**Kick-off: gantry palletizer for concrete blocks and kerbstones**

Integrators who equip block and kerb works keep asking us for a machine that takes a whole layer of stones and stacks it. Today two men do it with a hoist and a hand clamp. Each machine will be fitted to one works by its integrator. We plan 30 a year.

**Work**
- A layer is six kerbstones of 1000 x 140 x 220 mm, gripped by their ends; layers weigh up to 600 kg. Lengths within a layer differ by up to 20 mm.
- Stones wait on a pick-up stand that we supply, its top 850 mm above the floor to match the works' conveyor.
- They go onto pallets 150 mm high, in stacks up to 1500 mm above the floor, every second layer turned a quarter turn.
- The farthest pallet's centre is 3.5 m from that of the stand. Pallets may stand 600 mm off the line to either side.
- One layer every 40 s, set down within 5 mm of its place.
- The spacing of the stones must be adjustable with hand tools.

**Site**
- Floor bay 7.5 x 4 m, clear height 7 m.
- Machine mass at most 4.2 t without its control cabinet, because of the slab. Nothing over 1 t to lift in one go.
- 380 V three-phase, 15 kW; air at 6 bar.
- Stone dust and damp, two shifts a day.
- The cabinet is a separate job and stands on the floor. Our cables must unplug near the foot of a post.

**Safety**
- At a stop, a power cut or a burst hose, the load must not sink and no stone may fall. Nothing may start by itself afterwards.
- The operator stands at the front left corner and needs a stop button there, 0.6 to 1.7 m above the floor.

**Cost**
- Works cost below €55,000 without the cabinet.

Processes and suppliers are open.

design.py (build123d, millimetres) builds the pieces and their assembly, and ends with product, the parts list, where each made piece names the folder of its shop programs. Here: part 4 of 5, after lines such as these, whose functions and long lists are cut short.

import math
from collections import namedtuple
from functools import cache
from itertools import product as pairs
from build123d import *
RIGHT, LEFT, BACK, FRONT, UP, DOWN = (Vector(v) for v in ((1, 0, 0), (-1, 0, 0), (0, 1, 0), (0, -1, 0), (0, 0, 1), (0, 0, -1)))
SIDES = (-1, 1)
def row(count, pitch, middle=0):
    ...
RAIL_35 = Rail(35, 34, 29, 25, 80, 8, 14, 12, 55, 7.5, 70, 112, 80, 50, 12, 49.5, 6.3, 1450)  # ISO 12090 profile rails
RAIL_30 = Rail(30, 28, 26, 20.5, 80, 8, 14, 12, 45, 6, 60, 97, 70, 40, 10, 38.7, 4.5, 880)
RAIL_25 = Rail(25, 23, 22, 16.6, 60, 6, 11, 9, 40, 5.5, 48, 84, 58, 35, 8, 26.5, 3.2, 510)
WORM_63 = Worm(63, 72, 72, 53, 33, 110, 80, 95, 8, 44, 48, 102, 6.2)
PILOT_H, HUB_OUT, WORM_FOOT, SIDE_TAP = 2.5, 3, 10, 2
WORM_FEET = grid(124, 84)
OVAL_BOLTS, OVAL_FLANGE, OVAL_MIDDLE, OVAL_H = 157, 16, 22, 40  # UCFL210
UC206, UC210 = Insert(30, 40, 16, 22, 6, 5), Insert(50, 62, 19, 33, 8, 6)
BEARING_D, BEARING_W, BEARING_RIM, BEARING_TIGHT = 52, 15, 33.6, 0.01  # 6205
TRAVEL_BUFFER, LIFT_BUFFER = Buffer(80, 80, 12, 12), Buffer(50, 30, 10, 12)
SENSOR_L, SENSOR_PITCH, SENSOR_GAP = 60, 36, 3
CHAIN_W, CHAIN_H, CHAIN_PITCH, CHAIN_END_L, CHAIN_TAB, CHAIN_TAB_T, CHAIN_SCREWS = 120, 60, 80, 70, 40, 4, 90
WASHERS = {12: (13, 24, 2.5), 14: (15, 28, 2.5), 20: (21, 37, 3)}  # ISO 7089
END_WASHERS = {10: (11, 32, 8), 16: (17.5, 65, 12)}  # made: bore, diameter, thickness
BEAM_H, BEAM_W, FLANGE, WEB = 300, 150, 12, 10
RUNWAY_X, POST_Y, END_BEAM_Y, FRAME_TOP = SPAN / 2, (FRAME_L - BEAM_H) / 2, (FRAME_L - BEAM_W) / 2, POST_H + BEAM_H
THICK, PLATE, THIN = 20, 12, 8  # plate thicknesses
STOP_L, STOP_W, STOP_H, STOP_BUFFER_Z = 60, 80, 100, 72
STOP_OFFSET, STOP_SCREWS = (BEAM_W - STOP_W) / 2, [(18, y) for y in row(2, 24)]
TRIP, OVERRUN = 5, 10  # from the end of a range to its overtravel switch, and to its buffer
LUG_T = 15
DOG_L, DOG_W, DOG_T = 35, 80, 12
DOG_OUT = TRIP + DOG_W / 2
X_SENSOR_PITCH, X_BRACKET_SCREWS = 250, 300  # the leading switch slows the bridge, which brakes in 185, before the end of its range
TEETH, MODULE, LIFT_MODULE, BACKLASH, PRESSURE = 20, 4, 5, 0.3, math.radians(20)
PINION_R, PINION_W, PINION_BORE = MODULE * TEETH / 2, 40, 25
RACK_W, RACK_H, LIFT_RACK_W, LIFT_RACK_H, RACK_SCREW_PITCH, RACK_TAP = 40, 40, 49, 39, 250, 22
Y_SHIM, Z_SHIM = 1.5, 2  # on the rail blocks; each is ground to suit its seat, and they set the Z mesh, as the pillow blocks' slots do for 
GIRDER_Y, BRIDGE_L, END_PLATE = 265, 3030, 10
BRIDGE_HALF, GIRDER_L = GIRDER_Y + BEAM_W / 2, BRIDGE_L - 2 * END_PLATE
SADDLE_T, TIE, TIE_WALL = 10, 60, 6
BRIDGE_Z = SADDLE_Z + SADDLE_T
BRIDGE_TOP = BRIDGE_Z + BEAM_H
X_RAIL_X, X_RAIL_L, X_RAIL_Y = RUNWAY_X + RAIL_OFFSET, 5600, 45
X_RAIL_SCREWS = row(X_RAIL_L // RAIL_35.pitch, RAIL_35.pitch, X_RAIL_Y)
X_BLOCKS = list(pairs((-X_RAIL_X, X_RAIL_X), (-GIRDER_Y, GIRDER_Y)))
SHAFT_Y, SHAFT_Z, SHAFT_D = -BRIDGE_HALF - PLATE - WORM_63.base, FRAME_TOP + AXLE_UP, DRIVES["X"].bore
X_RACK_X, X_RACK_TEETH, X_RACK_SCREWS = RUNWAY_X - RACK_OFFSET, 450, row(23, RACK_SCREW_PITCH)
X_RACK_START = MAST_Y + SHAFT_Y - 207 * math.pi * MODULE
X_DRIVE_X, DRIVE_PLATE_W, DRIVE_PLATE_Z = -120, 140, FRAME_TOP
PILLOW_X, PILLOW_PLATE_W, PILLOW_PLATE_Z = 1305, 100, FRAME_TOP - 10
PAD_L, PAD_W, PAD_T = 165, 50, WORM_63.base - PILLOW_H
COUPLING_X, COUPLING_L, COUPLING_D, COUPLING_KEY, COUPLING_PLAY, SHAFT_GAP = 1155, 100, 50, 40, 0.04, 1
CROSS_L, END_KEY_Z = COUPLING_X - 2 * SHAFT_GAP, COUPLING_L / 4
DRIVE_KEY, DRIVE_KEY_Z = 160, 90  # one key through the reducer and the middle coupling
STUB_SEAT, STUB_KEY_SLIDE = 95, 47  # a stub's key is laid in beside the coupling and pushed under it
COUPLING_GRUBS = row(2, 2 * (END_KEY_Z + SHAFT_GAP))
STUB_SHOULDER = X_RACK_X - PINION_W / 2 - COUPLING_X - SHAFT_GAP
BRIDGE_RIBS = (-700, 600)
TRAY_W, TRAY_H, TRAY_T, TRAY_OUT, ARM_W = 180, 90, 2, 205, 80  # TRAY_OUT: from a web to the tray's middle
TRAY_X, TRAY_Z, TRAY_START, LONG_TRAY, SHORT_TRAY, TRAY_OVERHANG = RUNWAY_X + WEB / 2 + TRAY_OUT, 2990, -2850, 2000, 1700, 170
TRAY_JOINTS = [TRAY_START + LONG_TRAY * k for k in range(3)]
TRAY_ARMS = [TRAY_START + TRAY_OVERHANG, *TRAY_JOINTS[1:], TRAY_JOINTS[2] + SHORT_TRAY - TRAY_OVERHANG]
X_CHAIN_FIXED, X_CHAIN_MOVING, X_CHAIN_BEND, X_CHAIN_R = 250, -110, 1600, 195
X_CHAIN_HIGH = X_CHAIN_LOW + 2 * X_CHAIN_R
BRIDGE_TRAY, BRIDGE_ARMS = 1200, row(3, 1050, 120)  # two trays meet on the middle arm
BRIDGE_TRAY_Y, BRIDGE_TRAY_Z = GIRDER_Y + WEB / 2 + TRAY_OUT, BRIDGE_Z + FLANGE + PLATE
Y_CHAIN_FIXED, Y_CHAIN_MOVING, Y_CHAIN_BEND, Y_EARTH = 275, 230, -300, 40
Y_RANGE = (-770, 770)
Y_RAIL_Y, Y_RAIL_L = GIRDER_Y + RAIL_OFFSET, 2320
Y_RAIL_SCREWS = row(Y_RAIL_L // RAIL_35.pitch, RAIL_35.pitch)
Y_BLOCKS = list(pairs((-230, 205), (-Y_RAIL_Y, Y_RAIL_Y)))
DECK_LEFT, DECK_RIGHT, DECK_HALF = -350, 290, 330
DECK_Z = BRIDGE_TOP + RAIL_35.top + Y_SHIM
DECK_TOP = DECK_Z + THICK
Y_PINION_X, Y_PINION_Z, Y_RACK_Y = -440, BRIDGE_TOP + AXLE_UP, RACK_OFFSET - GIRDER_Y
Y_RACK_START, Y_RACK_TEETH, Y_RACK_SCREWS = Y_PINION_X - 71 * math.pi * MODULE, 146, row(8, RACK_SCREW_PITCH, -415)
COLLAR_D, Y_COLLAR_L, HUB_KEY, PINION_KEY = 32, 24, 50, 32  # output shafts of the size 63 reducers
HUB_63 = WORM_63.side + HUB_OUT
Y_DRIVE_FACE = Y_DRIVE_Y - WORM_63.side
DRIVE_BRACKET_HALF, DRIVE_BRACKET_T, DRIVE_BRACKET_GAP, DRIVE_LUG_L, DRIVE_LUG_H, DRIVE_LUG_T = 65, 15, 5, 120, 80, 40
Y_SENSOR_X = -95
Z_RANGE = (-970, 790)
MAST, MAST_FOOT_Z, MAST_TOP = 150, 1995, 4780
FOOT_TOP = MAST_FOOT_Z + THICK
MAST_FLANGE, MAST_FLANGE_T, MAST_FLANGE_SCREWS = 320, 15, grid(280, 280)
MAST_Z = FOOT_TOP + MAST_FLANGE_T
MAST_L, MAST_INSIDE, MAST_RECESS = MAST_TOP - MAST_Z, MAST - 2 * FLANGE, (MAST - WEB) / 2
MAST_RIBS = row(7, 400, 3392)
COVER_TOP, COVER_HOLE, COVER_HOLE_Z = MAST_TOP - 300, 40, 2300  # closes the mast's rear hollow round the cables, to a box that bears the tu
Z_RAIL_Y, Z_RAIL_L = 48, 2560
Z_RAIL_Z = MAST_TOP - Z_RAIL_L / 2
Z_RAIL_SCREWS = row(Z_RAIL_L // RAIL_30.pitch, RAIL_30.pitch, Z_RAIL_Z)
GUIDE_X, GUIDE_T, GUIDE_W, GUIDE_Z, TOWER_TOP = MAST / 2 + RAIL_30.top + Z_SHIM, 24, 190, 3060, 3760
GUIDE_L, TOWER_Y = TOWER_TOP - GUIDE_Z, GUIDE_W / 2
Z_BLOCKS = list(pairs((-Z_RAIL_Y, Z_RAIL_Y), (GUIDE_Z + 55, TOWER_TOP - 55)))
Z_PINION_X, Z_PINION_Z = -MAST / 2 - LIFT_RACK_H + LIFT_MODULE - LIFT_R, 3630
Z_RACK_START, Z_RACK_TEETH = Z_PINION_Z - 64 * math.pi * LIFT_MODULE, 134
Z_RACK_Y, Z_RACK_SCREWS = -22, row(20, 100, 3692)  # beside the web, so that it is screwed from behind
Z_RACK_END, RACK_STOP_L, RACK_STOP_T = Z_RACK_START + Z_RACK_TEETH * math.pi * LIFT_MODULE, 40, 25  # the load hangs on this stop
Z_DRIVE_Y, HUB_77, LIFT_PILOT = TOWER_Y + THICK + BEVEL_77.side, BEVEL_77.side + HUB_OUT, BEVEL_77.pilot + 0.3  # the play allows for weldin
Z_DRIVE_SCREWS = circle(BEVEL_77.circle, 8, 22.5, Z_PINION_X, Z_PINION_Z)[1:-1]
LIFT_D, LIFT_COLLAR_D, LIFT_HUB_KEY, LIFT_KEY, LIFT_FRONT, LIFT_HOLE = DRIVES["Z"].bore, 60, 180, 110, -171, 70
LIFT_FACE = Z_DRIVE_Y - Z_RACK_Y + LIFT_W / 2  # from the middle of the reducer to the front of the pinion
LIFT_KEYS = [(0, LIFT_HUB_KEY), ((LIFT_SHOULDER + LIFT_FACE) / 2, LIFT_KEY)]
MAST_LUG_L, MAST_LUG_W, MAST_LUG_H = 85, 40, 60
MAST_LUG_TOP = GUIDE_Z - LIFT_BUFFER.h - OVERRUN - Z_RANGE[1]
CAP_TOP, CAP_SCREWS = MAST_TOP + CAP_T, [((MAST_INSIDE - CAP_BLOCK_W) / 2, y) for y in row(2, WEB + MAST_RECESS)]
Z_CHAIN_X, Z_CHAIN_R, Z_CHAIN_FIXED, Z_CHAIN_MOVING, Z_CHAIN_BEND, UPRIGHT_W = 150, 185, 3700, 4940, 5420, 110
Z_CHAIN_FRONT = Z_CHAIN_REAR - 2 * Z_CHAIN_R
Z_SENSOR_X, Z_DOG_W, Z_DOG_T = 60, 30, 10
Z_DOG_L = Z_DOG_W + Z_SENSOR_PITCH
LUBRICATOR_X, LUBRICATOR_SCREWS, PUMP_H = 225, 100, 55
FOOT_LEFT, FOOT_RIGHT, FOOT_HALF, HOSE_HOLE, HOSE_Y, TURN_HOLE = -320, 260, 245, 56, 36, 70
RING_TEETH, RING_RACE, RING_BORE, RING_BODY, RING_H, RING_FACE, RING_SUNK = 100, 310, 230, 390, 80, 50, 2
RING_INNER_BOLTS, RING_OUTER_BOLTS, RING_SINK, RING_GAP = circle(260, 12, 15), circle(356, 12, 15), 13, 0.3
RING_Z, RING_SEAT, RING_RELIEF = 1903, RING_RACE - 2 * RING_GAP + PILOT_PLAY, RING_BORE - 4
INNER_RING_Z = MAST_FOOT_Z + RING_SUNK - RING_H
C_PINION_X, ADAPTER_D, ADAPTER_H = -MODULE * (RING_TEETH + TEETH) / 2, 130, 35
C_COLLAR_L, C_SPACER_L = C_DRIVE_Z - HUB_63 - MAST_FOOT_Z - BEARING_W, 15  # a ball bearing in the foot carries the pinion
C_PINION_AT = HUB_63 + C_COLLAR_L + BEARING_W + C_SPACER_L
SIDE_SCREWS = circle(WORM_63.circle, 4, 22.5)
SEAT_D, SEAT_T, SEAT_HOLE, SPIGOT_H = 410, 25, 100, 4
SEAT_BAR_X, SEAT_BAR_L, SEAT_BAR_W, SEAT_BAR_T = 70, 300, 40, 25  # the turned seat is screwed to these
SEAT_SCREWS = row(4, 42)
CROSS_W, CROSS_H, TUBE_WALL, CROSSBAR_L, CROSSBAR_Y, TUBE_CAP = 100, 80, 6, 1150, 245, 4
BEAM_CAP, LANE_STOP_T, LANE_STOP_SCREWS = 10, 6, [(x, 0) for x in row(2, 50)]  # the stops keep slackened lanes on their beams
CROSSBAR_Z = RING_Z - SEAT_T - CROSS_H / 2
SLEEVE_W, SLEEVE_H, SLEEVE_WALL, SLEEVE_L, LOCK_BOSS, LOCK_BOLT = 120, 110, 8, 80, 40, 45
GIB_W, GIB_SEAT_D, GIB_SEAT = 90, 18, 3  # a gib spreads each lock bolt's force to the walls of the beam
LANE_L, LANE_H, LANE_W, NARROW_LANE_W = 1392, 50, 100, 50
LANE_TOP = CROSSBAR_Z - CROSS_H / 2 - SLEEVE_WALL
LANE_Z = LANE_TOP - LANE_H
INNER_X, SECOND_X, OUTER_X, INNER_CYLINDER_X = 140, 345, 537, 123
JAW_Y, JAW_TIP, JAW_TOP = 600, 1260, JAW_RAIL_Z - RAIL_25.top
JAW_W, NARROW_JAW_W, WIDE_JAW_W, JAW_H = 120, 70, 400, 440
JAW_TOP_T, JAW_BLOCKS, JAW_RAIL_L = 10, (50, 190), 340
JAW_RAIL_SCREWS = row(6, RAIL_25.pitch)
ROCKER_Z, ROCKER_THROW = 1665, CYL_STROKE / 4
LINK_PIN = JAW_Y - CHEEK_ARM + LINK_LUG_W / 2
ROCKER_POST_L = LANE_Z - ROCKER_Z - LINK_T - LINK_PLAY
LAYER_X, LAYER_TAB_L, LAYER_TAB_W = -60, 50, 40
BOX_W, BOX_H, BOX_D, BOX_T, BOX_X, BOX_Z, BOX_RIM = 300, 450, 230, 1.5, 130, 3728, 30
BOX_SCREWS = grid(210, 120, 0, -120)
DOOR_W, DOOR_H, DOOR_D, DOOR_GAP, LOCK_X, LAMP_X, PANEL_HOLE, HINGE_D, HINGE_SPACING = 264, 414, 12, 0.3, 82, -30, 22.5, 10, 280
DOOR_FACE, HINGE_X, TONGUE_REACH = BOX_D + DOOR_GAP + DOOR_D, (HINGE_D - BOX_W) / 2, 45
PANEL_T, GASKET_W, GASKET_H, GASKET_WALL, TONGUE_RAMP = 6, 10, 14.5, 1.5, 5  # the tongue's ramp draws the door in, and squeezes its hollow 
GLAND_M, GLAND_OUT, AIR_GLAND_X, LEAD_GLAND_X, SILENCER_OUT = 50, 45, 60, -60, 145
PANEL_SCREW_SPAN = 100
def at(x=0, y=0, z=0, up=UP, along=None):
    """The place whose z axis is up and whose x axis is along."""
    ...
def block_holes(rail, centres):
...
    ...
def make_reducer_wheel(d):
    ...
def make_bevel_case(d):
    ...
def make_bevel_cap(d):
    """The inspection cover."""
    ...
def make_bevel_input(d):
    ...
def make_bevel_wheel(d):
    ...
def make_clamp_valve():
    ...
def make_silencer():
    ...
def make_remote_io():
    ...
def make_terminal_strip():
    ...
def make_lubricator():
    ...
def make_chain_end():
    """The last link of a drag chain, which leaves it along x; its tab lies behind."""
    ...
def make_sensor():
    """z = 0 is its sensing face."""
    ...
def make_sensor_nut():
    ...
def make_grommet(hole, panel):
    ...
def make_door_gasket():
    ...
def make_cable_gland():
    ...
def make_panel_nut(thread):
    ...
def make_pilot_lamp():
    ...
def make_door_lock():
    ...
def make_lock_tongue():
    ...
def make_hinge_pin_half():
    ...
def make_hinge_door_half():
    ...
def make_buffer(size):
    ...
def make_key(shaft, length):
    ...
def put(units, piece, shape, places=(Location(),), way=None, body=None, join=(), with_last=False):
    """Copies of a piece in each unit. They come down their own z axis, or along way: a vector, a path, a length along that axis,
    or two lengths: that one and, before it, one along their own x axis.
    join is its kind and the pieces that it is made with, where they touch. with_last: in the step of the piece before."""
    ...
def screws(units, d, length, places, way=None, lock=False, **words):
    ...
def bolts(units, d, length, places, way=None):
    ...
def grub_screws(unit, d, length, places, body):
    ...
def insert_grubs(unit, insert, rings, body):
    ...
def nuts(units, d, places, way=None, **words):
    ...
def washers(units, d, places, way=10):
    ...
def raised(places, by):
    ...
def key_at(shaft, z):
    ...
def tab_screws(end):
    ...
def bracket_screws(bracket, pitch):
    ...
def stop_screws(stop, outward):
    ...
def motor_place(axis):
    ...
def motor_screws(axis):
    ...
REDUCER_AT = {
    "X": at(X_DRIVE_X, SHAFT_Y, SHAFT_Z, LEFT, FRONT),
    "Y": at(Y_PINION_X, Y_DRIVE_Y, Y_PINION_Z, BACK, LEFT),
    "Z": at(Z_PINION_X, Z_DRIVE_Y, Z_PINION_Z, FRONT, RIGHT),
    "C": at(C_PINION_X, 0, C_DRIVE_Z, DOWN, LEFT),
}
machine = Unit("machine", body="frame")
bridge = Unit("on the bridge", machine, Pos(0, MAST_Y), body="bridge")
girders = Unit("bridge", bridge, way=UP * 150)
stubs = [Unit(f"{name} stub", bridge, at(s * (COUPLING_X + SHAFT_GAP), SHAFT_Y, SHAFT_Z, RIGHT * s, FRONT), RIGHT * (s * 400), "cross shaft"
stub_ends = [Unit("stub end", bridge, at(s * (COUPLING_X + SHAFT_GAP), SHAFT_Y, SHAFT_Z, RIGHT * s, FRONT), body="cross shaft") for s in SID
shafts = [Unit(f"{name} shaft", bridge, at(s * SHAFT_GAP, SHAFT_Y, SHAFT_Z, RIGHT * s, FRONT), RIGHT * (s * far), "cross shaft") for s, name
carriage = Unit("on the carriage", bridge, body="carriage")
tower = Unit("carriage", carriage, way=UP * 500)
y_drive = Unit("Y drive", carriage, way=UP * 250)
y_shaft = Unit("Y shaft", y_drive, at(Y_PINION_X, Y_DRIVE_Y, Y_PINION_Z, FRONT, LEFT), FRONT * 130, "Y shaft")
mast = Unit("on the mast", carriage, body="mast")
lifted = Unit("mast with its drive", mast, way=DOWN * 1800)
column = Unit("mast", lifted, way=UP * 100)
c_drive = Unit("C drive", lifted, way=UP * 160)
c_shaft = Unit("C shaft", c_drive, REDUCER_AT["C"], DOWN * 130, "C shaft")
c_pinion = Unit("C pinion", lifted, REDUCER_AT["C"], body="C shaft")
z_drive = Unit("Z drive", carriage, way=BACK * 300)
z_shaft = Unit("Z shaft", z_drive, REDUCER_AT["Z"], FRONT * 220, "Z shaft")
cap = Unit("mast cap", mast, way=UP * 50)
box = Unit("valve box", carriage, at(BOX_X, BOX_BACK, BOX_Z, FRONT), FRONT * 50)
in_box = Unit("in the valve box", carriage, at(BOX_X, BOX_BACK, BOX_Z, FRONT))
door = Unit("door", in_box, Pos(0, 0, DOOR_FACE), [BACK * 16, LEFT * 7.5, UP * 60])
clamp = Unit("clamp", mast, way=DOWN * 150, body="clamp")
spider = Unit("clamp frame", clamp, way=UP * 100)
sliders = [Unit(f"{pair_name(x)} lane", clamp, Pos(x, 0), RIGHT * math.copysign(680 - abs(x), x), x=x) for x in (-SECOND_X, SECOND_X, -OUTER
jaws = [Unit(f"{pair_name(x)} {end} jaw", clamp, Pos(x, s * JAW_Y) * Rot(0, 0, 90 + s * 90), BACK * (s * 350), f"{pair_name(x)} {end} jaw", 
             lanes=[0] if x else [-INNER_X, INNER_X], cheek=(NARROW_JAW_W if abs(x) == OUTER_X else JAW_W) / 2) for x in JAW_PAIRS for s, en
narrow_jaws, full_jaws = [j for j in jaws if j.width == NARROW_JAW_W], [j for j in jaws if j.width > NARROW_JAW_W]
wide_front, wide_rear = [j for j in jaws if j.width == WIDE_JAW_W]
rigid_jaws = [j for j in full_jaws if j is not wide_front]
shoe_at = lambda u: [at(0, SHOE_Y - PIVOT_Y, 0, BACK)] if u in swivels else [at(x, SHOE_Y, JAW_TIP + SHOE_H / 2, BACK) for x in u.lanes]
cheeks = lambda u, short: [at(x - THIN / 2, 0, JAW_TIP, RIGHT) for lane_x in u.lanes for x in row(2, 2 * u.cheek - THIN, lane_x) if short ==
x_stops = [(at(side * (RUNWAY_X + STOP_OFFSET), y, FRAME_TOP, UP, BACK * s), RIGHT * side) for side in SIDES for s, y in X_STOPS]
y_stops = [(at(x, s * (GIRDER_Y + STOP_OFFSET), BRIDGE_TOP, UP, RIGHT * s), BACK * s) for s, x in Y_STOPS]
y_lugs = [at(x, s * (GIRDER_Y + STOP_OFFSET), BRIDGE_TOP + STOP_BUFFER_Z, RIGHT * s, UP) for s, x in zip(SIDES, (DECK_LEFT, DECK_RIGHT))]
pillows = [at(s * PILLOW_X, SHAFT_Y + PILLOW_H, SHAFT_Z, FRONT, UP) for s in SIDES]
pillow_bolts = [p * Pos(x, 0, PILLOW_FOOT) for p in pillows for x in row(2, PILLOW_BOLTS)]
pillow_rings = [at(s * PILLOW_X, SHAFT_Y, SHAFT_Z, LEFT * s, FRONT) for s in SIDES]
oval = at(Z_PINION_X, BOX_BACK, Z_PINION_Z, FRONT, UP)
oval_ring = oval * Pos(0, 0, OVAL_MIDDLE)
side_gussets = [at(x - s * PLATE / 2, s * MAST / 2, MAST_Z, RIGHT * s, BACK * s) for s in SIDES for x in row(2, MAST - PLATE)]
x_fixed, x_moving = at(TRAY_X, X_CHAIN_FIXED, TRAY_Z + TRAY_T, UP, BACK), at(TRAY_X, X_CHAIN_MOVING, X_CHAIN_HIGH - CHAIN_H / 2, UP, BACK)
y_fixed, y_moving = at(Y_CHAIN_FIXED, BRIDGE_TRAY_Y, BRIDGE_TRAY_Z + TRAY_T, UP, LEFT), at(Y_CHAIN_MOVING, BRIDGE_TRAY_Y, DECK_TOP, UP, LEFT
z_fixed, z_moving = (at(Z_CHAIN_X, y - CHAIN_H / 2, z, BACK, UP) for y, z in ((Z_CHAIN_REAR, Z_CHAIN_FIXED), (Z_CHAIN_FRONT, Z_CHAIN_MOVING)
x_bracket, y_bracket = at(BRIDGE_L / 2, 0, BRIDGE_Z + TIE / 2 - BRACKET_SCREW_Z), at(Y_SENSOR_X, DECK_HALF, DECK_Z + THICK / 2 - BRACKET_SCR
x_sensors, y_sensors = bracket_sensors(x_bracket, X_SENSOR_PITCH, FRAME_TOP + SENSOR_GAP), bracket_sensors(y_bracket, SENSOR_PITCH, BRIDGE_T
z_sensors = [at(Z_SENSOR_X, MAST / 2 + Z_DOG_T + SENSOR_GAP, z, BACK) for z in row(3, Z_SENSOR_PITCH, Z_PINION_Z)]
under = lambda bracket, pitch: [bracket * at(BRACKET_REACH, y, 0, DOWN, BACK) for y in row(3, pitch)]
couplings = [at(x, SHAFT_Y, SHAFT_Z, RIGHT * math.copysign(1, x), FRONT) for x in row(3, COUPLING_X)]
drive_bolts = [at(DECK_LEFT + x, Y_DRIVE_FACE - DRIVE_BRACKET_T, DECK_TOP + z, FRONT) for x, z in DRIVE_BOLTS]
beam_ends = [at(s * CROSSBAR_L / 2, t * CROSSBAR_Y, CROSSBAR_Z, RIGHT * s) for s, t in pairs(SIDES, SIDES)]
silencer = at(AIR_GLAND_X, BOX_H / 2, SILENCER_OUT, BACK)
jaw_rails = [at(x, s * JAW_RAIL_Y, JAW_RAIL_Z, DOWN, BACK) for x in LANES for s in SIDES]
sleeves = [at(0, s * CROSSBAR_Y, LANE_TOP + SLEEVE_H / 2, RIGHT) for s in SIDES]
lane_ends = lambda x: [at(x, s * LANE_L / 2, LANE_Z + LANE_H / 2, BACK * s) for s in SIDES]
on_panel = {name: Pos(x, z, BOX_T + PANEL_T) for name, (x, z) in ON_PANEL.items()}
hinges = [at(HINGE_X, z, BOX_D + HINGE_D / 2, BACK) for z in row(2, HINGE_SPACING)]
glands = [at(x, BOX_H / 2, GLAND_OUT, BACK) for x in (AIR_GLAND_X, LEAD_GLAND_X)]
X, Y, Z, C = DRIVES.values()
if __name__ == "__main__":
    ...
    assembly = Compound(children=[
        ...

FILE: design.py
        # X rails, racks, stops and tray
        *put(machine, "X rail", make_rail(RAIL_35, X_RAIL_L), [at(s * X_RAIL_X, X_RAIL_Y, FRAME_TOP, UP, BACK) for s in SIDES]),  # X rail
        *screws(machine, 8, 25, [at(s * X_RAIL_X, y, FRAME_TOP + RAIL_35.height - RAIL_35.sink) for s in SIDES for y in X_RAIL_SCREWS]),  # Screw M8x25
        *put(machine, "X rack", make_rack(MODULE, X_RACK_TEETH, RACK_W, RACK_H, X_RACK_START, X_RACK_SCREWS), [at(s * X_RACK_X, X_RACK_START, FRAME_TOP, UP, BACK) for s in SIDES]),  # X rack
        *screws(machine, 10, 25, [at(s * X_RACK_X, y, FRAME_TOP - FLANGE, DOWN, LEFT * s) for s in SIDES for y in X_RACK_SCREWS], (30, 80)),  # Screw M10x25
        *put(bridge, "X rail block", make_block(RAIL_35), [at(x, y, FRAME_TOP, UP, BACK) for x, y in X_BLOCKS], BACK * 3100),  # X rail block
        *put(machine, "End stop", make_end_stop(), [stop for stop, _ in x_stops]),  # End stop
        *screws(machine, 12, 30, [p for stop in x_stops for p in stop_screws(*stop)], (35, 80)),  # Screw M12x30
        *put(machine, "Travel buffer", make_buffer(TRAVEL_BUFFER), [stop * at(0, 0, STOP_BUFFER_Z, LEFT) for stop, _ in x_stops], 20),  # Travel buffer
        *put(machine, "Long tray", make_long_tray(), [at(TRAY_X, y + LONG_TRAY / 2, TRAY_Z, UP, BACK) for y in TRAY_JOINTS[:2]]),  # Long tray
        *put(machine, "Short tray", make_short_tray(), [at(TRAY_X, TRAY_JOINTS[2] + SHORT_TRAY / 2, TRAY_Z, UP, BACK)]),  # Short tray
        *screws(machine, 6, 12, [at(TRAY_X + x, y, TRAY_Z + TRAY_T) for y, x in tray_holes(TRAY_ARMS)]),  # Screw M6x12 with thread lock
        *put(machine, "Chain end", make_chain_end(), [x_fixed]),  # Chain end
        *screws(machine, 6, 12, tab_screws(x_fixed)),  # Screw M6x12 with thread lock
        *nuts(machine, 6, [p * at(0, 0, -CHAIN_TAB_T - TRAY_T, DOWN) for p in tab_screws(x_fixed)]),  # Nut M6
        # Bridge
        *put(girders, "Girder web", make_girder_web(), [at(0, s * GIRDER_Y + WEB / 2, BRIDGE_Z + BEAM_H / 2, FRONT) for s in SIDES], UP * 50),  # Girder web
        *put(girders, "Girder lower flange", make_girder_lower_flange(), [at(0, s * GIRDER_Y, BRIDGE_Z + FLANGE, DOWN) for s in SIDES], join=("weld", "Girder web")),  # Girder lower flange
        *put(girders, "Front girder flange", make_front_girder_flange(), [at(0, -GIRDER_Y, BRIDGE_TOP - FLANGE)], join=("weld", "Girder web")),  # Front girder flange
        *put(girders, "Rear girder flange", make_rear_girder_flange(), [at(0, GIRDER_Y, BRIDGE_TOP - FLANGE)], join=("weld", "Girder web")),  # Rear girder flange
        *put(girders, "Girder end plate", make_girder_end_plate(), [at(s * GIRDER_L / 2, t * GIRDER_Y, BRIDGE_Z + BEAM_H / 2, RIGHT * s) for s, t in pairs(SIDES, SIDES)], join=("weld", "Girder web", "Girder lower flange", "Front girder flange", "Rear girder flange")),  # Girder end plate
        *put(girders, "Saddle", make_saddle(), [at(s * X_RAIL_X, 0, BRIDGE_Z, DOWN, BACK) for s in SIDES], join=("weld", "Girder lower flange")),  # Saddle
        *put(girders, "Bridge tie", make_bridge_tie(), [at(s * (BRIDGE_L - TIE) / 2, 0, BRIDGE_Z + TIE / 2, BACK) for s in SIDES], UP * 320, join=("weld", "Saddle", "Girder end plate")),  # Bridge tie
        *put(girders, "Buffer plate", make_buffer_plate(), [at(s * (RUNWAY_X + STOP_OFFSET), t * BRIDGE_HALF, FRAME_TOP + STOP_BUFFER_Z, BACK * t) for s, t in pairs(SIDES, SIDES)], join=("weld", "Saddle", "Girder lower flange", "Girder end plate")),  # Buffer plate
        *put(girders, "Web rib", make_web_rib(), [at(x + THIN / 2, -GIRDER_Y - WEB / 2, BRIDGE_Z + BEAM_H / 2, LEFT, FRONT) for x in (*BRIDGE_RIBS, X_DRIVE_X)], FRONT * 90, join=("weld", "Girder web", "Girder lower flange", "Front girder flange")),  # Web rib
        *put(girders, "Web rib", make_web_rib(), [at(x + THIN / 2, GIRDER_Y + WEB / 2, BRIDGE_Z + BEAM_H / 2, LEFT, BACK) for x in BRIDGE_RIBS], BACK * 90, join=("weld", "Girder web", "Girder lower flange", "Rear girder flange")),  # Web rib
        *put(girders, "Reducer plate", make_reducer_plate(), [at(X_DRIVE_X, -BRIDGE_HALF, SHAFT_Z, FRONT, UP)], join=("weld", "Girder lower flange", "Front girder flange")),  # Reducer plate
        *put(girders, "Pillow plate", make_pillow_plate(), [at(s * PILLOW_X, -BRIDGE_HALF, PILLOW_PLATE_Z, FRONT, UP) for s in SIDES], join=("weld", "Girder lower flange", "Front girder flange")),  # Pillow plate
        *put(girders, "Pillow pad", make_pillow_pad(), raised(pillows, -PAD_T), join=("weld", "Pillow plate")),  # Pillow pad
        *put(girders, "X chain arm", make_x_chain_arm(), [at(BRIDGE_L / 2, X_CHAIN_MOVING, X_CHAIN_HIGH - CHAIN_H / 2 - PLATE)], RIGHT * 30, join=("weld", "Girder end plate")),  # X chain arm
        *put(girders, "Tray arm", make_tray_arm(), [at(x, GIRDER_Y + WEB / 2, BRIDGE_TRAY_Z - PLATE, UP, BACK) for x in BRIDGE_ARMS], BACK * 90, join=("weld", "Girder lower flange", "Girder web")),  # Tray arm
        *put(girders, "Switch dog", make_switch_dog(), [at(Y_SENSOR_X + end + s * DOG_OUT, BRIDGE_HALF, BRIDGE_TOP - DOG_T, UP, BACK) for s, end in zip(SIDES, Y_RANGE)], join=("weld", "Rear girder flange")),  # Switch dog
        *screws(bridge, 8, 30, [at(x, y, BRIDGE_Z + FLANGE, UP, BACK * (y - math.copysign(GIRDER_Y, y))) for x, y in block_holes(RAIL_35, X_BLOCKS)], (85, 80)),  # Screw M8x30
        # X drive
        *put(bridge, "X reducer case", make_reducer_case(X), [REDUCER_AT["X"]], FRONT * 50),  # X reducer case
        *put(bridge, "X reducer cap", make_reducer_cap(X), [REDUCER_AT["X"]], with_last=True),  # X reducer cap
        *put(bridge, "X reducer worm", make_reducer_worm(X), [REDUCER_AT["X"]], body="X rotor", with_last=True),  # X reducer worm
        *put(bridge, "X reducer wheel", make_reducer_wheel(X), [REDUCER_AT["X"]], body="cross shaft", with_last=True),  # X reducer wheel
        *screws(bridge, 8, 20, [REDUCER_AT["X"] * at(WORM_FOOT - WORM_63.base, y, z, RIGHT, UP * z) for y, z in WORM_FEET], (22, 50)),  # Screw M8x20
        *put(bridge, "X servo flange", make_servo_flange(X.servo), [motor_place("X")], 70),  # X servo flange
        *put(bridge, "X servo housing", make_servo_housing(X.servo), [motor_place("X")], with_last=True),  # X servo housing
        *put(bridge, "X servo stator", make_servo_stator(X.servo), [motor_place("X")], with_last=True),  # X servo stator
        *put(bridge, "X servo brake", make_servo_brake(X.servo), [motor_place("X")], with_last=True),  # X servo brake
        *put(bridge, "X servo encoder", make_servo_encoder(X.servo), [motor_place("X")], with_last=True),  # X servo encoder
        *put(bridge, "X servo rotor", make_servo_rotor(X.servo), [motor_place("X")], body="X rotor", with_last=True),  # X servo rotor
        *screws(bridge, 8, 25, motor_screws("X")),  # Screw M8x25
        *put(shafts[0], "Cross shaft", make_cross_shaft()),  # Cross shaft
        *put(shafts[0], "Key 8x7x160", make_key(SHAFT_D, DRIVE_KEY), key_at(SHAFT_D, DRIVE_KEY_Z)),  # Key 8x7x160
        *put(bridge, "Sleeve coupling", make_sleeve_coupling(), couplings[1:2], 70, "cross shaft"),  # Sleeve coupling
        *put(shafts[1], "Cross shaft", make_cross_shaft()),  # Cross shaft
        *put(shafts, "Key 8x7x40", make_key(SHAFT_D, COUPLING_KEY), key_at(SHAFT_D, CROSS_L - END_KEY_Z)),  # Key 8x7x40
        *put(shafts[1], "Key 8x7x40", make_key(SHAFT_D, COUPLING_KEY), key_at(SHAFT_D, END_KEY_Z)),  # Key 8x7x40
        *put(bridge, "Sleeve coupling", make_sleeve_coupling(), couplings[::2], 70, "cross shaft"),  # Sleeve coupling
        *put(bridge, "Pillow block", make_pillow_block(), pillows, FRONT * 50),  # Pillow block
        *put(bridge, "Pillow block ring", make_insert_ring(UC206), pillow_rings, body="cross shaft", with_last=True),  # Pillow block ring
        *washers(bridge, 14, pillow_bolts),  # Washer M14
        *bolts(bridge, 14, 35, raised(pillow_bolts, WASHERS[14][2])),  # Bolt M14x35
        *put(stubs, "Stub shaft", make_stub_shaft()),  # Stub shaft
        *put(stubs, "Key 8x7x32", make_key(PINION_BORE, PINION_KEY), key_at(PINION_BORE, STUB_SHOULDER + PINION_W / 2 - 1)),  # Key 8x7x32
        *put(stubs, "Pinion", make_pinion(), [at(z=STUB_SHOULDER)]),  # Pinion
        *put(stubs, "End washer M10", make_end_washer_m10(), [at(z=STUB_SHOULDER + PINION_W)]),  # End washer M10
        *screws(stubs, 10, 25, [at(z=STUB_SHOULDER + PINION_W + END_WASHERS[10][2])], lock=True),  # Screw M10x25 with thread lock
        *insert_grubs(bridge, UC206, pillow_rings, "cross shaft"),  # Grub screw M6x5
        *put(stub_ends, "Key 8x7x40", make_key(SHAFT_D, COUPLING_KEY), key_at(SHAFT_D, END_KEY_Z), [UP * STUB_KEY_SLIDE, RIGHT * 20]),  # Key 8x7x40
        *grub_screws(bridge, 8, 8, [sleeve * p for sleeve in couplings for z in COUPLING_GRUBS for p in (at(COUPLING_D / 2, 0, z, RIGHT), at(0, SHAFT_D / 2 + 8, z, BACK))], "cross shaft"),  # Grub screw M8x8
        # Y rails, rack, stops and tray
        *put(bridge, "Y rail", make_rail(RAIL_35, Y_RAIL_L), [at(0, s * Y_RAIL_Y, BRIDGE_TOP) for s in SIDES]),  # Y rail
        *screws(bridge, 8, 25, [at(x, s * Y_RAIL_Y, BRIDGE_TOP + RAIL_35.height - RAIL_35.sink) for s in SIDES for x in Y_RAIL_SCREWS]),  # Screw M8x25
        *put(bridge, "Y rack", make_rack(MODULE, Y_RACK_TEETH, RACK_W, RACK_H, Y_RACK_START, Y_RACK_SCREWS), [at(Y_RACK_START, Y_RACK_Y, BRIDGE_TOP)]),  # Y rack
        *screws(bridge, 10, 25, [at(x, Y_RACK_Y, BRIDGE_TOP - FLANGE, DOWN, BACK) for x in Y_RACK_SCREWS], (30, 80)),  # Screw M10x25
        *put(carriage, "Y rail block", make_block(RAIL_35), [at(x, y, BRIDGE_TOP) for x, y in Y_BLOCKS], LEFT * 1450),  # Y rail block
        *put(carriage, "Deck shim", make_deck_shim(), [at(x, y, DECK_Z - Y_SHIM) for x, y in Y_BLOCKS]),  # Deck shim
        *put(bridge, "End stop", make_end_stop(), [stop for stop, _ in y_stops]),  # End stop
        *screws(bridge, 12, 30, [p for stop in y_stops for p in stop_screws(*stop)], (35, 70)),  # Screw M12x30
        *put(bridge, "Bridge tray", make_bridge_tray(), [at(BRIDGE_ARMS[1] + s * BRIDGE_TRAY / 2, BRIDGE_TRAY_Y, BRIDGE_TRAY_Z, UP, RIGHT * s) for s in SIDES]),  # Bridge tray
        *screws(bridge, 6, 12, [at(x, BRIDGE_TRAY_Y + y, BRIDGE_TRAY_Z + TRAY_T) for x, y in tray_holes(BRIDGE_ARMS)]),  # Screw M6x12 with thread lock
        *put(bridge, "Chain end", make_chain_end(), [x_moving, y_fixed]),  # Chain end
        *screws(bridge, 6, 16, tab_screws(x_moving)),  # Screw M6x16
        *screws(bridge, 6, 12, tab_screws(y_fixed)),  # Screw M6x12 with thread lock
        *nuts(bridge, 6, [p * at(0, 0, -CHAIN_TAB_T - TRAY_T, DOWN) for p in tab_screws(y_fixed)]),  # Nut M6
        *put(bridge, "Long sensor bracket", make_long_sensor_bracket(), [x_bracket], UP * 100),  # Long sensor bracket
        *screws(bridge, 6, 12, bracket_screws(x_bracket, X_BRACKET_SCREWS)),  # Screw M6x12 with thread lock
        *put(bridge, "Proximity switch", make_sensor(), x_sensors, 110),  # Proximity switch
        *put(bridge, "Sensor nut", make_sensor_nut(), under(x_bracket, X_SENSOR_PITCH), 50),  # Sensor nut
        # Carriage
        *put(tower, "Carriage deck", make_carriage_deck(), [at(z=DECK_Z)]),  # Carriage deck
        *put(tower, "Guide plate", make_guide_plate(), [at(GUIDE_X, 0, GUIDE_Z, RIGHT, UP)], UP * 450, join=("weld", "Carriage deck")),  # Guide plate
        *put(tower, "Guide gusset", make_guide_gusset(), [at(GUIDE_X + GUIDE_T, y + PLATE / 2, DECK_Z, FRONT) for y in row(2, GUIDE_W - PLATE)], DOWN * 420, join=("weld", "Carriage deck", "Guide plate")),  # Guide gusset
        *put(tower, "Front tower plate", make_front_tower_plate(), [at(Z_PINION_X, -TOWER_Y, Z_PINION_Z, FRONT)], join=("weld", "Carriage deck", "Guide plate")),  # Front tower plate
        *put(tower, "Rear tower plate", make_rear_tower_plate(), [at(Z_PINION_X, TOWER_Y + THICK, Z_PINION_Z, FRONT)], BACK * 40, join=("weld", "Carriage deck", "Guide plate")),  # Rear tower plate
        *put(tower, "Drive lug", make_drive_lug(), [at(DECK_LEFT, Y_DRIVE_FACE + DRIVE_LUG_T, DECK_TOP, FRONT)], UP * 100, join=("weld", "Carriage deck")),  # Drive lug
        *put(tower, "Buffer lug", make_buffer_lug(), y_lugs, join=("weld", "Carriage deck")),  # Buffer lug
        *put(tower, "Y chain arm", make_y_chain_arm(), [at(Y_CHAIN_MOVING + CHAIN_TAB / 2, DECK_HALF, DECK_TOP - PLATE, UP, BACK)], join=("weld", "Carriage deck")),  # Y chain arm
        *put(tower, "Carriage upright", make_carriage_upright(), [at(Z_CHAIN_X, DECK_HALF, DECK_Z, BACK, UP)], UP * 50, join=("weld", "Carriage deck")),  # Carriage upright
        *screws(carriage, 8, 30, [at(x, y, DECK_TOP) for x, y in block_holes(RAIL_35, Y_BLOCKS)]),  # Screw M8x30
        *put(carriage, "Travel buffer", make_buffer(TRAVEL_BUFFER), raised(y_lugs, LUG_T), 20),  # Travel buffer
        # Y drive
        *put(y_drive, "Y reducer case", make_reducer_case(Y), [REDUCER_AT["Y"]]),  # Y reducer case
        *put(y_drive, "Y reducer cap", make_reducer_cap(Y), [REDUCER_AT["Y"]], with_last=True),  # Y reducer cap
        *put(y_drive, "Y reducer worm", make_reducer_worm(Y), [REDUCER_AT["Y"]], body="Y rotor", with_last=True),  # Y reducer worm
        *put(y_drive, "Y reducer wheel", make_reducer_wheel(Y), [REDUCER_AT["Y"]], body="Y shaft", with_last=True),  # Y reducer wheel
        *put(y_drive, "Drive bracket", make_drive_bracket(), [at(Y_PINION_X, Y_DRIVE_FACE, Y_PINION_Z, FRONT)]),  # Drive bracket
        *screws(y_drive, 8, 25, [at(Y_PINION_X + x, Y_DRIVE_FACE - DRIVE_BRACKET_T, Y_PINION_Z + z, FRONT) for x, z in SIDE_SCREWS]),  # Screw M8x25
        *put(y_shaft, "Short output shaft", make_short_output_shaft()),  # Short output shaft
        *put(y_shaft, "Key 8x7x50", make_key(PINION_BORE, HUB_KEY), key_at(PINION_BORE, 0)),  # Key 8x7x50
        *put(y_shaft, "Key 8x7x32", make_key(PINION_BORE, PINION_KEY), key_at(PINION_BORE, HUB_63 + Y_COLLAR_L + PINION_W / 2 - 1)),  # Key 8x7x32
        *put(y_shaft, "Pinion", make_pinion(), [at(z=HUB_63 + Y_COLLAR_L)]),  # Pinion
        *put(y_shaft, "End washer M10", make_end_washer_m10(), [at(z=HUB_63 + Y_COLLAR_L + PINION_W)]),  # End washer M10
        *screws(y_shaft, 10, 25, [at(z=HUB_63 + Y_COLLAR_L + PINION_W + END_WASHERS[10][2])], lock=True),  # Screw M10x25 with thread lock
        *put(y_drive, "End washer M10", make_end_washer_m10(), [REDUCER_AT["Y"] * at(z=HUB_63)], body="Y shaft"),  # End washer M10
        *screws(y_drive, 10, 25, [REDUCER_AT["Y"] * at(z=HUB_63 + END_WASHERS[10][2])], body="Y shaft", lock=True),  # Screw M10x25 with thread lock
        *put(y_drive, "Y servo flange", make_servo_flange(Y.servo), [motor_place("Y")], 70),  # Y servo flange
        *put(y_drive, "Y servo housing", make_servo_housing(Y.servo), [motor_place("Y")], with_last=True),  # Y servo housing
        *put(y_drive, "Y servo stator", make_servo_stator(Y.servo), [motor_place("Y")], with_last=True),  # Y servo stator
        *put(y_drive, "Y servo brake", make_servo_brake(Y.servo), [motor_place("Y")], with_last=True),  # Y servo brake
        *put(y_drive, "Y servo encoder", make_servo_encoder(Y.servo), [motor_place("Y")], with_last=True),  # Y servo encoder
        *put(y_drive, "Y servo rotor", make_servo_rotor(Y.servo), [motor_place("Y")], body="Y rotor", with_last=True),  # Y servo rotor
        *screws(y_drive, 8, 25, motor_screws("Y")),  # Screw M8x25
        *washers(carriage, 12, drive_bolts),  # Washer M12
        *screws(carriage, 12, 40, raised(drive_bolts, WASHERS[12][2])),  # Screw M12x40
        # Mast
        *put(column, "Mast web", make_mast_web(), [at(0, WEB / 2, MAST_Z, FRONT, UP)]),  # Mast web
        *put(column, "Mast rail flange", make_mast_rail_flange(), [at(MAST_INSIDE / 2, 0, MAST_Z, RIGHT, UP)], join=("weld", "Mast web")),  # Mast rail flange
        *put(column, "Mast rack flange", make_mast_rack_flange(), [at(-MAST_INSIDE / 2, 0, MAST_Z, LEFT, UP)], join=("weld", "Mast web")),  # Mast rack flange
        *put(column, "Mast rib", make_mast_rib(), [at(0, -WEB / 2, z - THIN / 2, UP, FRONT) for z in MAST_RIBS], FRONT * 90, join=("weld", "Mast web", "Mast rail flange", "Mast rack flange")),  # Mast rib
        *put(column, "Cap block", make_cap_block(), [at(x, y, MAST_TOP, UP, BACK) for x, y in CAP_SCREWS], join=("weld", "Mast web", "Mast rail flange")),  # Cap block
        *put(column, "Mast cover", make_mast_cover(), [at(0, MAST / 2 - THIN, MAST_Z, BACK, UP)], join=("weld", "Mast rail flange", "Mast rack flange")),  # Mast cover
        *put(column, "Mast flange", make_mast_flange(), [at(z=FOOT_TOP)], DOWN * 40, join=("weld", "Mast web", "Mast rail flange", "Mast rack flange", "Mast cover")),  # Mast flange
        *put(column, "Mast gusset", make_mast_gusset(), [at(s * MAST / 2, y + s * PLATE / 2, MAST_Z, FRONT * s, RIGHT * s) for s in SIDES for y in row(2, MAST - PLATE)] + side_gussets, UP * 30, join=("weld", "Mast flange", "Mast rail flange", "Mast rack flange")),  # Mast gusset
        *put(column, "Mast lug", make_mast_lug(), [at(MAST / 2, 0, MAST_LUG_TOP - MAST_LUG_H)], RIGHT * 30, join=("weld", "Mast rail flange")),  # Mast lug
        *put(column, "Rack stop", make_rack_stop(), [at(-MAST / 2, Z_RACK_Y, Z_RACK_END, LEFT, UP)], join=("weld", "Mast rack flange")),  # Rack stop
        *put(column, "Mast dog", make_mast_dog(), [at(Z_SENSOR_X, MAST / 2, Z_PINION_Z - end - s * (TRIP + Z_DOG_L / 2), BACK) for s, end in zip(SIDES, Z_RANGE)], join=("weld", "Mast rail flange")),  # Mast dog
        *put(lifted, "Mast foot", make_mast_foot(), [at(z=MAST_FOOT_Z)], DOWN * 40),  # Mast foot
        *screws(lifted, 10, 30, [at(x, y, MAST_Z) for x, y in MAST_FLANGE_SCREWS]),  # Screw M10x30

        *put(lifted, "Grommet", make_grommet(HOSE_HOLE, THICK), [at(0, HOSE_Y, MAST_FOOT_Z)], DOWN * 40),  # Grommet
        *put(lifted, "Cover grommet", make_grommet(COVER_HOLE, THIN), [at(0, MAST / 2 - THIN, COVER_HOLE_Z, BACK)]),  # Cover grommet
        *put(lifted, "Z rail", make_rail(RAIL_30, Z_RAIL_L), [at(MAST / 2, s * Z_RAIL_Y, Z_RAIL_Z, RIGHT, UP) for s in SIDES], 100),  # Z rail
        *screws(lifted, 8, 25, [at(MAST / 2 + RAIL_30.height - RAIL_30.sink, s * Z_RAIL_Y, z, RIGHT) for s in SIDES for z in Z_RAIL_SCREWS]),  # Screw M8x25
        *put(lifted, "Z rack", make_rack(LIFT_MODULE, Z_RACK_TEETH, LIFT_RACK_W, LIFT_RACK_H, Z_RACK_START, Z_RACK_SCREWS), [at(-MAST / 2, Z_RACK_Y, Z_RACK_START, LEFT, UP)]),  # Z rack
        *screws(lifted, 10, 30, [at(-MAST_INSIDE / 2, Z_RACK_Y, z, RIGHT, FRONT) for z in Z_RACK_SCREWS], (32, 80)),  # Screw M10x30
        *put(lifted, "Z rail block", make_block(RAIL_30), [at(MAST / 2, y, z, RIGHT, UP) for y, z in Z_BLOCKS], UP * 1750, "carriage"),  # Z rail block
        # C drive
        *put(lifted, "Turn adapter", make_turn_adapter(), [at(C_PINION_X, 0, FOOT_TOP)]),  # Turn adapter
        *put(c_drive, "C reducer case", make_reducer_case(C), [REDUCER_AT["C"]]),  # C reducer case
        *put(c_drive, "C reducer cap", make_reducer_cap(C), [REDUCER_AT["C"]], with_last=True),  # C reducer cap
        *put(c_drive, "C reducer worm", make_reducer_worm(C), [REDUCER_AT["C"]], body="C rotor", with_last=True),  # C reducer worm
        *put(c_drive, "C reducer wheel", make_reducer_wheel(C), [REDUCER_AT["C"]], body="C shaft", with_last=True),  # C reducer wheel
        *put(c_shaft, "Output shaft", make_output_shaft()),  # Output shaft
        *put(c_shaft, "Key 8x7x50", make_key(PINION_BORE, HUB_KEY), key_at(PINION_BORE, 0)),  # Key 8x7x50
        *put(c_drive, "End washer M10", make_end_washer_m10(), [REDUCER_AT["C"] * at(z=-HUB_63, up=DOWN)], body="C shaft"),  # End washer M10
        *screws(c_drive, 10, 25, [REDUCER_AT["C"] * at(z=-HUB_63 - END_WASHERS[10][2], up=DOWN)], body="C shaft", lock=True),  # Screw M10x25 with thread lock
        *put(c_drive, "C servo flange", make_servo_flange(C.servo), [motor_place("C")], 50),  # C servo flange
        *put(c_drive, "C servo housing", make_servo_housing(C.servo), [motor_place("C")], with_last=True),  # C servo housing
        *put(c_drive, "C servo stator", make_servo_stator(C.servo), [motor_place("C")], with_last=True),  # C servo stator
        *put(c_drive, "C servo brake", make_servo_brake(C.servo), [motor_place("C")], with_last=True),  # C servo brake
        *put(c_drive, "C servo encoder", make_servo_encoder(C.servo), [motor_place("C")], with_last=True),  # C servo encoder
        *put(c_drive, "C servo rotor", make_servo_rotor(C.servo), [motor_place("C")], body="C rotor", with_last=True),  # C servo rotor
        *screws(c_drive, 5, 25, motor_screws("C")),  # Screw M5x25
        *screws(lifted, 8, 70, [at(C_PINION_X + x, y, MAST_FOOT_Z, DOWN) for x, y in SIDE_SCREWS]),  # Screw M8x70
        *put(c_pinion, "Bearing inner ring", make_bearing_ring(PINION_BORE, BEARING_RIM), [at(z=HUB_63 + C_COLLAR_L)], 80, join=("press", "Output shaft")),  # Bearing inner ring
        *put(c_pinion, "Bearing outer ring", make_bearing_ring(BEARING_RIM + 0.2, BEARING_D), [at(z=HUB_63 + C_COLLAR_L)], body="mast", join=("press", "Turn adapter"), with_last=True),  # Bearing outer ring
        *put(c_pinion, "Pinion spacer", make_pinion_spacer(), [at(z=C_PINION_AT - C_SPACER_L)], 60),  # Pinion spacer
        *put(c_pinion, "Key 8x7x32", make_key(PINION_BORE, PINION_KEY), key_at(PINION_BORE, C_PINION_AT + PINION_W / 2 - 1)),  # Key 8x7x32
        *put(c_pinion, "Pinion", make_pinion(), [at(z=C_PINION_AT)]),  # Pinion
        *put(c_pinion, "End washer M10", make_end_washer_m10(), [at(z=C_PINION_AT + PINION_W)]),  # End washer M10
        *screws(c_pinion, 10, 25, [at(z=C_PINION_AT + PINION_W + END_WASHERS[10][2])], lock=True),  # Screw M10x25 with thread lock
        # The mast is hung in the carriage; Z drive
        *[copy for s, level in zip(SIDES, Z_BLOCKS[:2]) for copy in put(carriage, "Guide shim", make_guide_shim(), [at(GUIDE_X - Z_SHIM, y, z, RIGHT, UP) for y, z in Z_BLOCKS if z == level[1]], UP * (s * 100))],  # Guide shim
        *screws(carriage, 8, 35, [at(GUIDE_X + GUIDE_T, y, z, RIGHT) for y, z in block_holes(RAIL_30, Z_BLOCKS)], 200),  # Screw M8x35
        *put(z_drive, "Z reducer case", make_bevel_case(Z), [REDUCER_AT["Z"]]),  # Z reducer case
        *put(z_drive, "Z reducer cap", make_bevel_cap(Z), [REDUCER_AT["Z"]], with_last=True),  # Z reducer cap
        *put(z_drive, "Z reducer input", make_bevel_input(Z), [REDUCER_AT["Z"]], body="Z rotor", with_last=True),  # Z reducer input
        *put(z_drive, "Z reducer wheel", make_bevel_wheel(Z), [REDUCER_AT["Z"]], body="Z shaft", with_last=True),  # Z reducer wheel
        *put(z_shaft, "Lift shaft", make_lift_shaft()),  # Lift shaft
        *put(z_shaft, "Key 14x9x180", make_key(LIFT_D, LIFT_HUB_KEY), key_at(LIFT_D, LIFT_KEYS[0][0])),  # Key 14x9x180
        *put(z_shaft, "Key 14x9x110", make_key(LIFT_D, LIFT_KEY), key_at(LIFT_D, LIFT_KEYS[1][0])),  # Key 14x9x110
        *put(z_shaft, "Lift pinion", make_lift_pinion(), [at(z=LIFT_FACE, up=DOWN)], UP * 250),  # Lift pinion
        *put(z_shaft, "Lift sleeve", make_lift_sleeve(), [at(z=LIFT_FACE)], 130),  # Lift sleeve
        *put(z_drive, "End washer M16", make_end_washer_m16(), [REDUCER_AT["Z"] * at(z=-HUB_77, up=DOWN)], body="Z shaft"),  # End washer M16
        *screws(z_drive, 16, 40, [REDUCER_AT["Z"] * at(z=-HUB_77 - END_WASHERS[16][2], up=DOWN)], body="Z shaft", lock=True),  # Screw M16x40 with thread lock
        *screws(carriage, 12, 40, [at(x, TOWER_Y, z, FRONT) for x, z in Z_DRIVE_SCREWS]),  # Screw M12x40
        *put(carriage, "Flange bearing", make_flange_bearing(), [oval], 70),  # Flange bearing
        *put(carriage, "Flange bearing ring", make_insert_ring(UC210), [oval_ring], body="Z shaft", with_last=True),  # Flange bearing ring
        *insert_grubs(carriage, UC210, [oval_ring], "Z shaft"),  # Grub screw M8x6
        *bolts(carriage, 16, 35, [oval * Pos(x, 0, OVAL_FLANGE) for x in row(2, OVAL_BOLTS)]),  # Bolt M16x35
        *put(carriage, "Z servo flange", make_servo_flange(Z.servo), [motor_place("Z")], 90),  # Z servo flange
        *put(carriage, "Z servo housing", make_servo_housing(Z.servo), [motor_place("Z")], with_last=True),  # Z servo housing
        *put(carriage, "Z servo stator", make_servo_stator(Z.servo), [motor_place("Z")], with_last=True),  # Z servo stator
        *put(carriage, "Z servo brake", make_servo_brake(Z.servo), [motor_place("Z")], with_last=True),  # Z servo brake
        *put(carriage, "Z servo encoder", make_servo_encoder(Z.servo), [motor_place("Z")], with_last=True),  # Z servo encoder
        *put(carriage, "Z servo rotor", make_servo_rotor(Z.servo), [motor_place("Z")], body="Z rotor", with_last=True),  # Z servo rotor
        *washers(carriage, 12, motor_screws("Z")),  # Washer M12
        *screws(carriage, 12, 30, raised(motor_screws("Z"), WASHERS[12][2])),  # Screw M12x30
        *put(carriage, "Lift buffer", make_buffer(LIFT_BUFFER), [at(GUIDE_X + GUIDE_T / 2, 0, z, UP * s) for s, z in zip(SIDES, (GUIDE_Z, TOWER_TOP))], 20),  # Lift buffer
        *put(cap, "Mast cap", make_mast_cap(), [at(z=MAST_TOP)]),  # Mast cap
        *put(cap, "Mast upright", make_mast_upright(), [at(Z_CHAIN_X, Z_CHAIN_FRONT - CHAIN_H / 2 - PLATE, CAP_TOP, BACK, UP)], UP * 30, join=("weld", "Mast cap")),  # Mast upright
        *screws(mast, 12, 60, [at(x, y, CAP_TOP) for x, y in CAP_SCREWS]),  # Screw M12x60
        *put(mast, "Chain end", make_chain_end(), [z_moving]),  # Chain end
        *screws(mast, 6, 16, tab_screws(z_moving)),  # Screw M6x16
        *put(carriage, "Chain end", make_chain_end(), [y_moving, z_fixed]),  # Chain end
        *screws(carriage, 6, 16, tab_screws(y_moving) + tab_screws(z_fixed)),  # Screw M6x16
        *put(carriage, "Sensor bracket", make_sensor_bracket(), [y_bracket], BACK * 30),  # Sensor bracket
        *screws(carriage, 6, 16, bracket_screws(y_bracket, SENSOR_PITCH)),  # Screw M6x16
        *put(carriage, "Proximity switch", make_sensor(), y_sensors + z_sensors),  # Proximity switch
        *put(carriage, "Sensor nut", make_sensor_nut(), under(y_bracket, SENSOR_PITCH), 22),  # Sensor nut
        *put(carriage, "Sensor nut", make_sensor_nut(), [at(Z_SENSOR_X, TOWER_Y + THICK, p.position.Z, BACK, RIGHT) for p in z_sensors], 45),  # Sensor nut
        *put(carriage, "Lubricator", make_lubricator(), [at(LUBRICATOR_X, 0, DECK_TOP)], 300),  # Lubricator
        *screws(carriage, 6, 16, [at(LUBRICATOR_X, y, DECK_TOP + 6) for y in row(2, LUBRICATOR_SCREWS)]),  # Screw M6x16
        # Valve box
        *put(box, "Box shell", make_box_shell(), [at(along=BACK)]),  # Box shell
        *put(box, "Box floor", make_box_floor(), [at(0, -BOX_H / 2, 0, BACK, UP)], FRONT * 20, join=("weld", "Box shell")),  # Box floor
        *put(box, "Box roof", make_box_roof(), [at(0, BOX_H / 2 - BOX_T, 0, BACK, UP)], join=("weld", "Box shell")),  # Box roof
        *put(box, "Box frame", make_box_frame(), [at(z=BOX_D - BOX_T)], join=("weld", "Box shell", "Box floor", "Box roof")),  # Box frame
        *put(box, "Hinge pin half", make_hinge_pin_half(), hinges, LEFT * 30, join=("weld", "Box frame")),  # Hinge pin half
        *put(in_box, "Box panel", make_box_panel(), [at(z=BOX_T)], 250),  # Box panel
        *screws(in_box, 8, 20, [at(x, z, BOX_T + PANEL_T) for x, z in BOX_SCREWS]),  # Screw M8x20
        *put(in_box, "Clamp valve", make_clamp_valve(), [on_panel["Clamp valve"]], 100),  # Clamp valve
        *put(in_box, "Remote io", make_remote_io(), [on_panel["Remote io"]], 100),  # Remote io
        *put(in_box, "Terminal strip", make_terminal_strip(), [on_panel["Terminal strip"]], 100),  # Terminal strip
        *screws(in_box, 5, 10, [p * Pos(x, 0, 5) for p in on_panel.values() for x in row(2, PANEL_SCREW_SPAN)]),  # Screw M5x10
        *put(in_box, "Cable gland", make_cable_gland(), glands),  # Cable gland
        *put(in_box, "Gland nut", make_panel_nut(GLAND_M), [g * at(z=-BOX_T, up=DOWN) for g in glands], [FRONT * 45, UP * 240]),  # Gland nut
        *put(in_box, "Silencer", make_silencer(), [silencer]),  # Silencer
        *put(in_box, "Panel nut", make_panel_nut(22), [silencer * at(z=-BOX_T, up=DOWN)], 40),  # Panel nut
        *put(door, "Box door", make_box_door(), [at(up=DOWN)]),  # Box door
        *put(door, "Hinge door half", make_hinge_door_half(), [Pos(0, 0, -DOOR_FACE) * h for h in hinges], LEFT * 30, join=("weld", "Box door")),  # Hinge door half
        *put(door, "Door gasket", make_door_gasket(), [at(0, 0, -BOX_T, DOWN)], join=("glue", "Box door")),  # Door gasket
        *put(door, "Door lock", make_door_lock(), [at(LOCK_X)]),  # Door lock
        *put(door, "Pilot lamp", make_pilot_lamp(), [at(LAMP_X)]),  # Pilot lamp
        *put(door, "Panel nut", make_panel_nut(22), [at(x, 0, -BOX_T, DOWN) for x in (LOCK_X, LAMP_X)], 50),  # Panel nut
        *put(door, "Lock tongue", make_lock_tongue(), [at(LOCK_X, 0, -DOOR_D - DOOR_GAP - BOX_T, DOWN)]),  # Lock tongue
        *screws(door, 6, 12, [at(LOCK_X, 0, -DOOR_D - DOOR_GAP - BOX_T - 4, DOWN)]),  # Screw M6x12 with thread lock
        # Clamp frame and lanes
        *put(spider, "Cross beam", make_cross_beam(), [at(0, s * CROSSBAR_Y, CROSSBAR_Z, RIGHT) for s in SIDES], UP * 100),  # Cross beam
        *put(spider, "Seat beam", make_seat_beam(), [at(s * INNER_X, 0, CROSSBAR_Z, BACK) for s in SIDES], UP * 100, join=("weld", "Cross beam")),  # Seat beam
        *put(spider, "Cross beam cap", make_cross_beam_cap(), beam_ends, join=("weld", "Cross beam")),  # Cross beam cap
        *put(spider, "Seat bar", make_seat_bar(), [at(x, 0, RING_Z - SEAT_T, DOWN, BACK) for x in row(2, 2 * SEAT_BAR_X)], UP * 50, join=("weld", "Seat beam")),  # Seat bar
        *put(spider, "Lane pad", make_lane_pad(), [at(s * INNER_X, t * CROSSBAR_Y, LANE_TOP + SLEEVE_WALL, DOWN) for s, t in pairs(SIDES, SIDES)], join=("weld", "Cross beam")),  # Lane pad
        *put(spider, "Lane", make_lane(), [at(s * INNER_X, 0, LANE_Z + LANE_H / 2, FRONT) for s in SIDES], DOWN * 70, join=("weld", "Lane pad")),  # Lane
        *put(spider, "Lane cap", make_lane_cap(), lane_ends(-INNER_X) + lane_ends(INNER_X), join=("weld", "Lane")),  # Lane cap
        *put(spider, "Rocker post", make_rocker_post(), [at(INNER_X, 0, LANE_Z - ROCKER_POST_L, DOWN)], join=("weld", "Lane")),  # Rocker post
        *put(spider, "Sensor tab", make_sensor_tab(), [at(LANE_W / 2 - INNER_X, 0, LANE_Z + 12)], RIGHT * 30, join=("weld", "Lane")),  # Sensor tab
        *put(sliders[:2], "Lane", make_lane(), [at(0, 0, LANE_Z + LANE_H / 2, FRONT)]),  # Lane
        *put(sliders[2:], "Narrow lane", make_narrow_lane(), [at(0, 0, LANE_Z + LANE_H / 2, FRONT)]),  # Narrow lane
        *put(sliders[:2], "Lane cap", make_lane_cap(), lane_ends(0), join=("weld", "Lane")),  # Lane cap
        *put(sliders[2:], "Narrow lane cap", make_narrow_lane_cap(), lane_ends(0), join=("weld", "Narrow lane")),  # Narrow lane cap
        *put(sliders, "Lane sleeve", make_lane_sleeve(), sleeves, UP * 30, join=("weld", "Lane", "Narrow lane")),  # Lane sleeve
        *put(sliders, "Lock boss", make_lock_boss(), [at(0, s * CROSSBAR_Y, LANE_TOP + SLEEVE_H) for s in SIDES], join=("weld", "Lane sleeve")),  # Lock boss
        *put(sliders, "Rocker post", make_rocker_post(), [at(0, 0, LANE_Z - ROCKER_POST_L, DOWN)], join=("weld", "Lane", "Narrow lane")),  # Rocker post
        *[copy for s in SIDES for x in (SECOND_X, OUTER_X) for copy in put(clamp, "Lane gib", make_lane_gib(), [at(s * x, t * CROSSBAR_Y, CROSSBAR_Z + CROSS_H / 2, UP, BACK) for t in SIDES], [RIGHT * (s * 90), UP * 50])],  # Lane gib
        *nuts(clamp, 16, [at(u.x, s * CROSSBAR_Y, LANE_TOP + SLEEVE_H + PLATE) for u in sliders for s in SIDES]),  # Nut M16
        *bolts(clamp, 16, LOCK_BOLT, [at(u.x, s * CROSSBAR_Y, CROSSBAR_Z + CROSS_H / 2 + PLATE - GIB_SEAT + LOCK_BOLT) for u in sliders for s in SIDES]),  # Bolt M16x45
        *put(clamp, "Lane stop", make_lane_stop(), raised(beam_ends, BEAM_CAP)),  # Lane stop
        *screws(clamp, 8, 16, [end * Pos(x, y, BEAM_CAP + LANE_STOP_T) for end in beam_ends for x, y in LANE_STOP_SCREWS], lock=True),  # Screw M8x16 with thread lock
        *put(clamp, "Ring seat", make_ring_seat(), [at(z=RING_Z - SEAT_T)]),  # Ring seat
        *screws(clamp, 12, 50, [at(x, y, RING_Z + SPIGOT_H) for x, y in pairs(row(2, 2 * SEAT_BAR_X), SEAT_SCREWS)], lock=True),  # Screw M12x50 with thread lock
        *put(clamp, "Slewing outer ring", make_slewing_outer_ring(), [at(z=RING_Z)]),  # Slewing outer ring
        *put(clamp, "Slewing inner ring", make_slewing_inner_ring(), [at(z=INNER_RING_Z)], body="mast", with_last=True),  # Slewing inner ring
        *screws(clamp, 12, 90, [at(x, y, RING_Z + RING_H - RING_SINK) for x, y in RING_OUTER_BOLTS]),  # Screw M12x90
        *put(clamp, "Layer sensor", make_sensor(), [at(LAYER_X, 0, LANE_Z - 20)], DOWN * 60),  # Layer sensor
        *put(clamp, "Sensor nut", make_sensor_nut(), [at(LAYER_X, 0, LANE_Z + 12 + THIN)], 30),  # Sensor nut
        *put(clamp, "Jaw rail", make_rail(RAIL_25, JAW_RAIL_L), jaw_rails),  # Jaw rail
        *screws(clamp, 6, 20, [rail * Pos(y, 0, RAIL_25.height - RAIL_25.sink) for rail in jaw_rails for y in JAW_RAIL_SCREWS]),  # Screw M6x20
        # Jaws
        *put(narrow_jaws, "Narrow jaw plate", make_narrow_jaw_plate(), [at(0, PLATE, JAW_TIP, FRONT)]),  # Narrow jaw plate
        *put([j for j in jaws if j.width == JAW_W], "Jaw plate", make_jaw_plate(), [at(0, PLATE, JAW_TIP, FRONT)]),  # Jaw plate
        *put([j for j in jaws if j.width == WIDE_JAW_W], "Wide jaw plate", make_wide_jaw_plate(), [at(0, PLATE, JAW_TIP, FRONT)]),  # Wide jaw plate
        *put(jaws, "Jaw cheek", make_jaw_cheek(), lambda u: cheeks(u, False), BACK * 30, join=("weld", "Narrow jaw plate", "Jaw plate", "Wide jaw plate")),  # Jaw cheek
        *put(wide_front, "Short jaw cheek", make_short_jaw_cheek(), cheeks(wide_front, True), BACK * 30, join=("weld", "Wide jaw plate")),  # Short jaw cheek
        *put(narrow_jaws, "Narrow jaw top", make_narrow_jaw_top(), [at(0, 0, JAW_TOP - JAW_TOP_T, UP, BACK)], 60, join=("weld", "Jaw cheek")),  # Narrow jaw top
        *put(full_jaws, "Jaw top", make_jaw_top(), lambda u: [at(x, 0, JAW_TOP - JAW_TOP_T, UP, BACK) for x in u.lanes], 60, join=("weld", "Jaw cheek", "Short jaw cheek")),  # Jaw top
        *put(narrow_jaws, "Narrow link lug", make_narrow_link_lug(), [at(0, JAW_Y - LINK_PIN, ROCKER_Z)], BACK * 40, join=("weld", "Jaw cheek")),  # Narrow link lug
        *put(full_jaws, "Link lug", make_link_lug(), lambda u: [at(x, JAW_Y - LINK_PIN, ROCKER_Z) for x in u.lanes], BACK * 40, join=("weld", "Jaw cheek", "Short jaw cheek")),  # Link lug
        *put(narrow_jaws, "Narrow jaw shoe", make_narrow_jaw_shoe(), shoe_at, join=("weld", "Jaw cheek")),  # Narrow jaw shoe
        *put(rigid_jaws, "Jaw shoe", make_jaw_shoe(), shoe_at, join=("weld", "Jaw cheek")),  # Jaw shoe
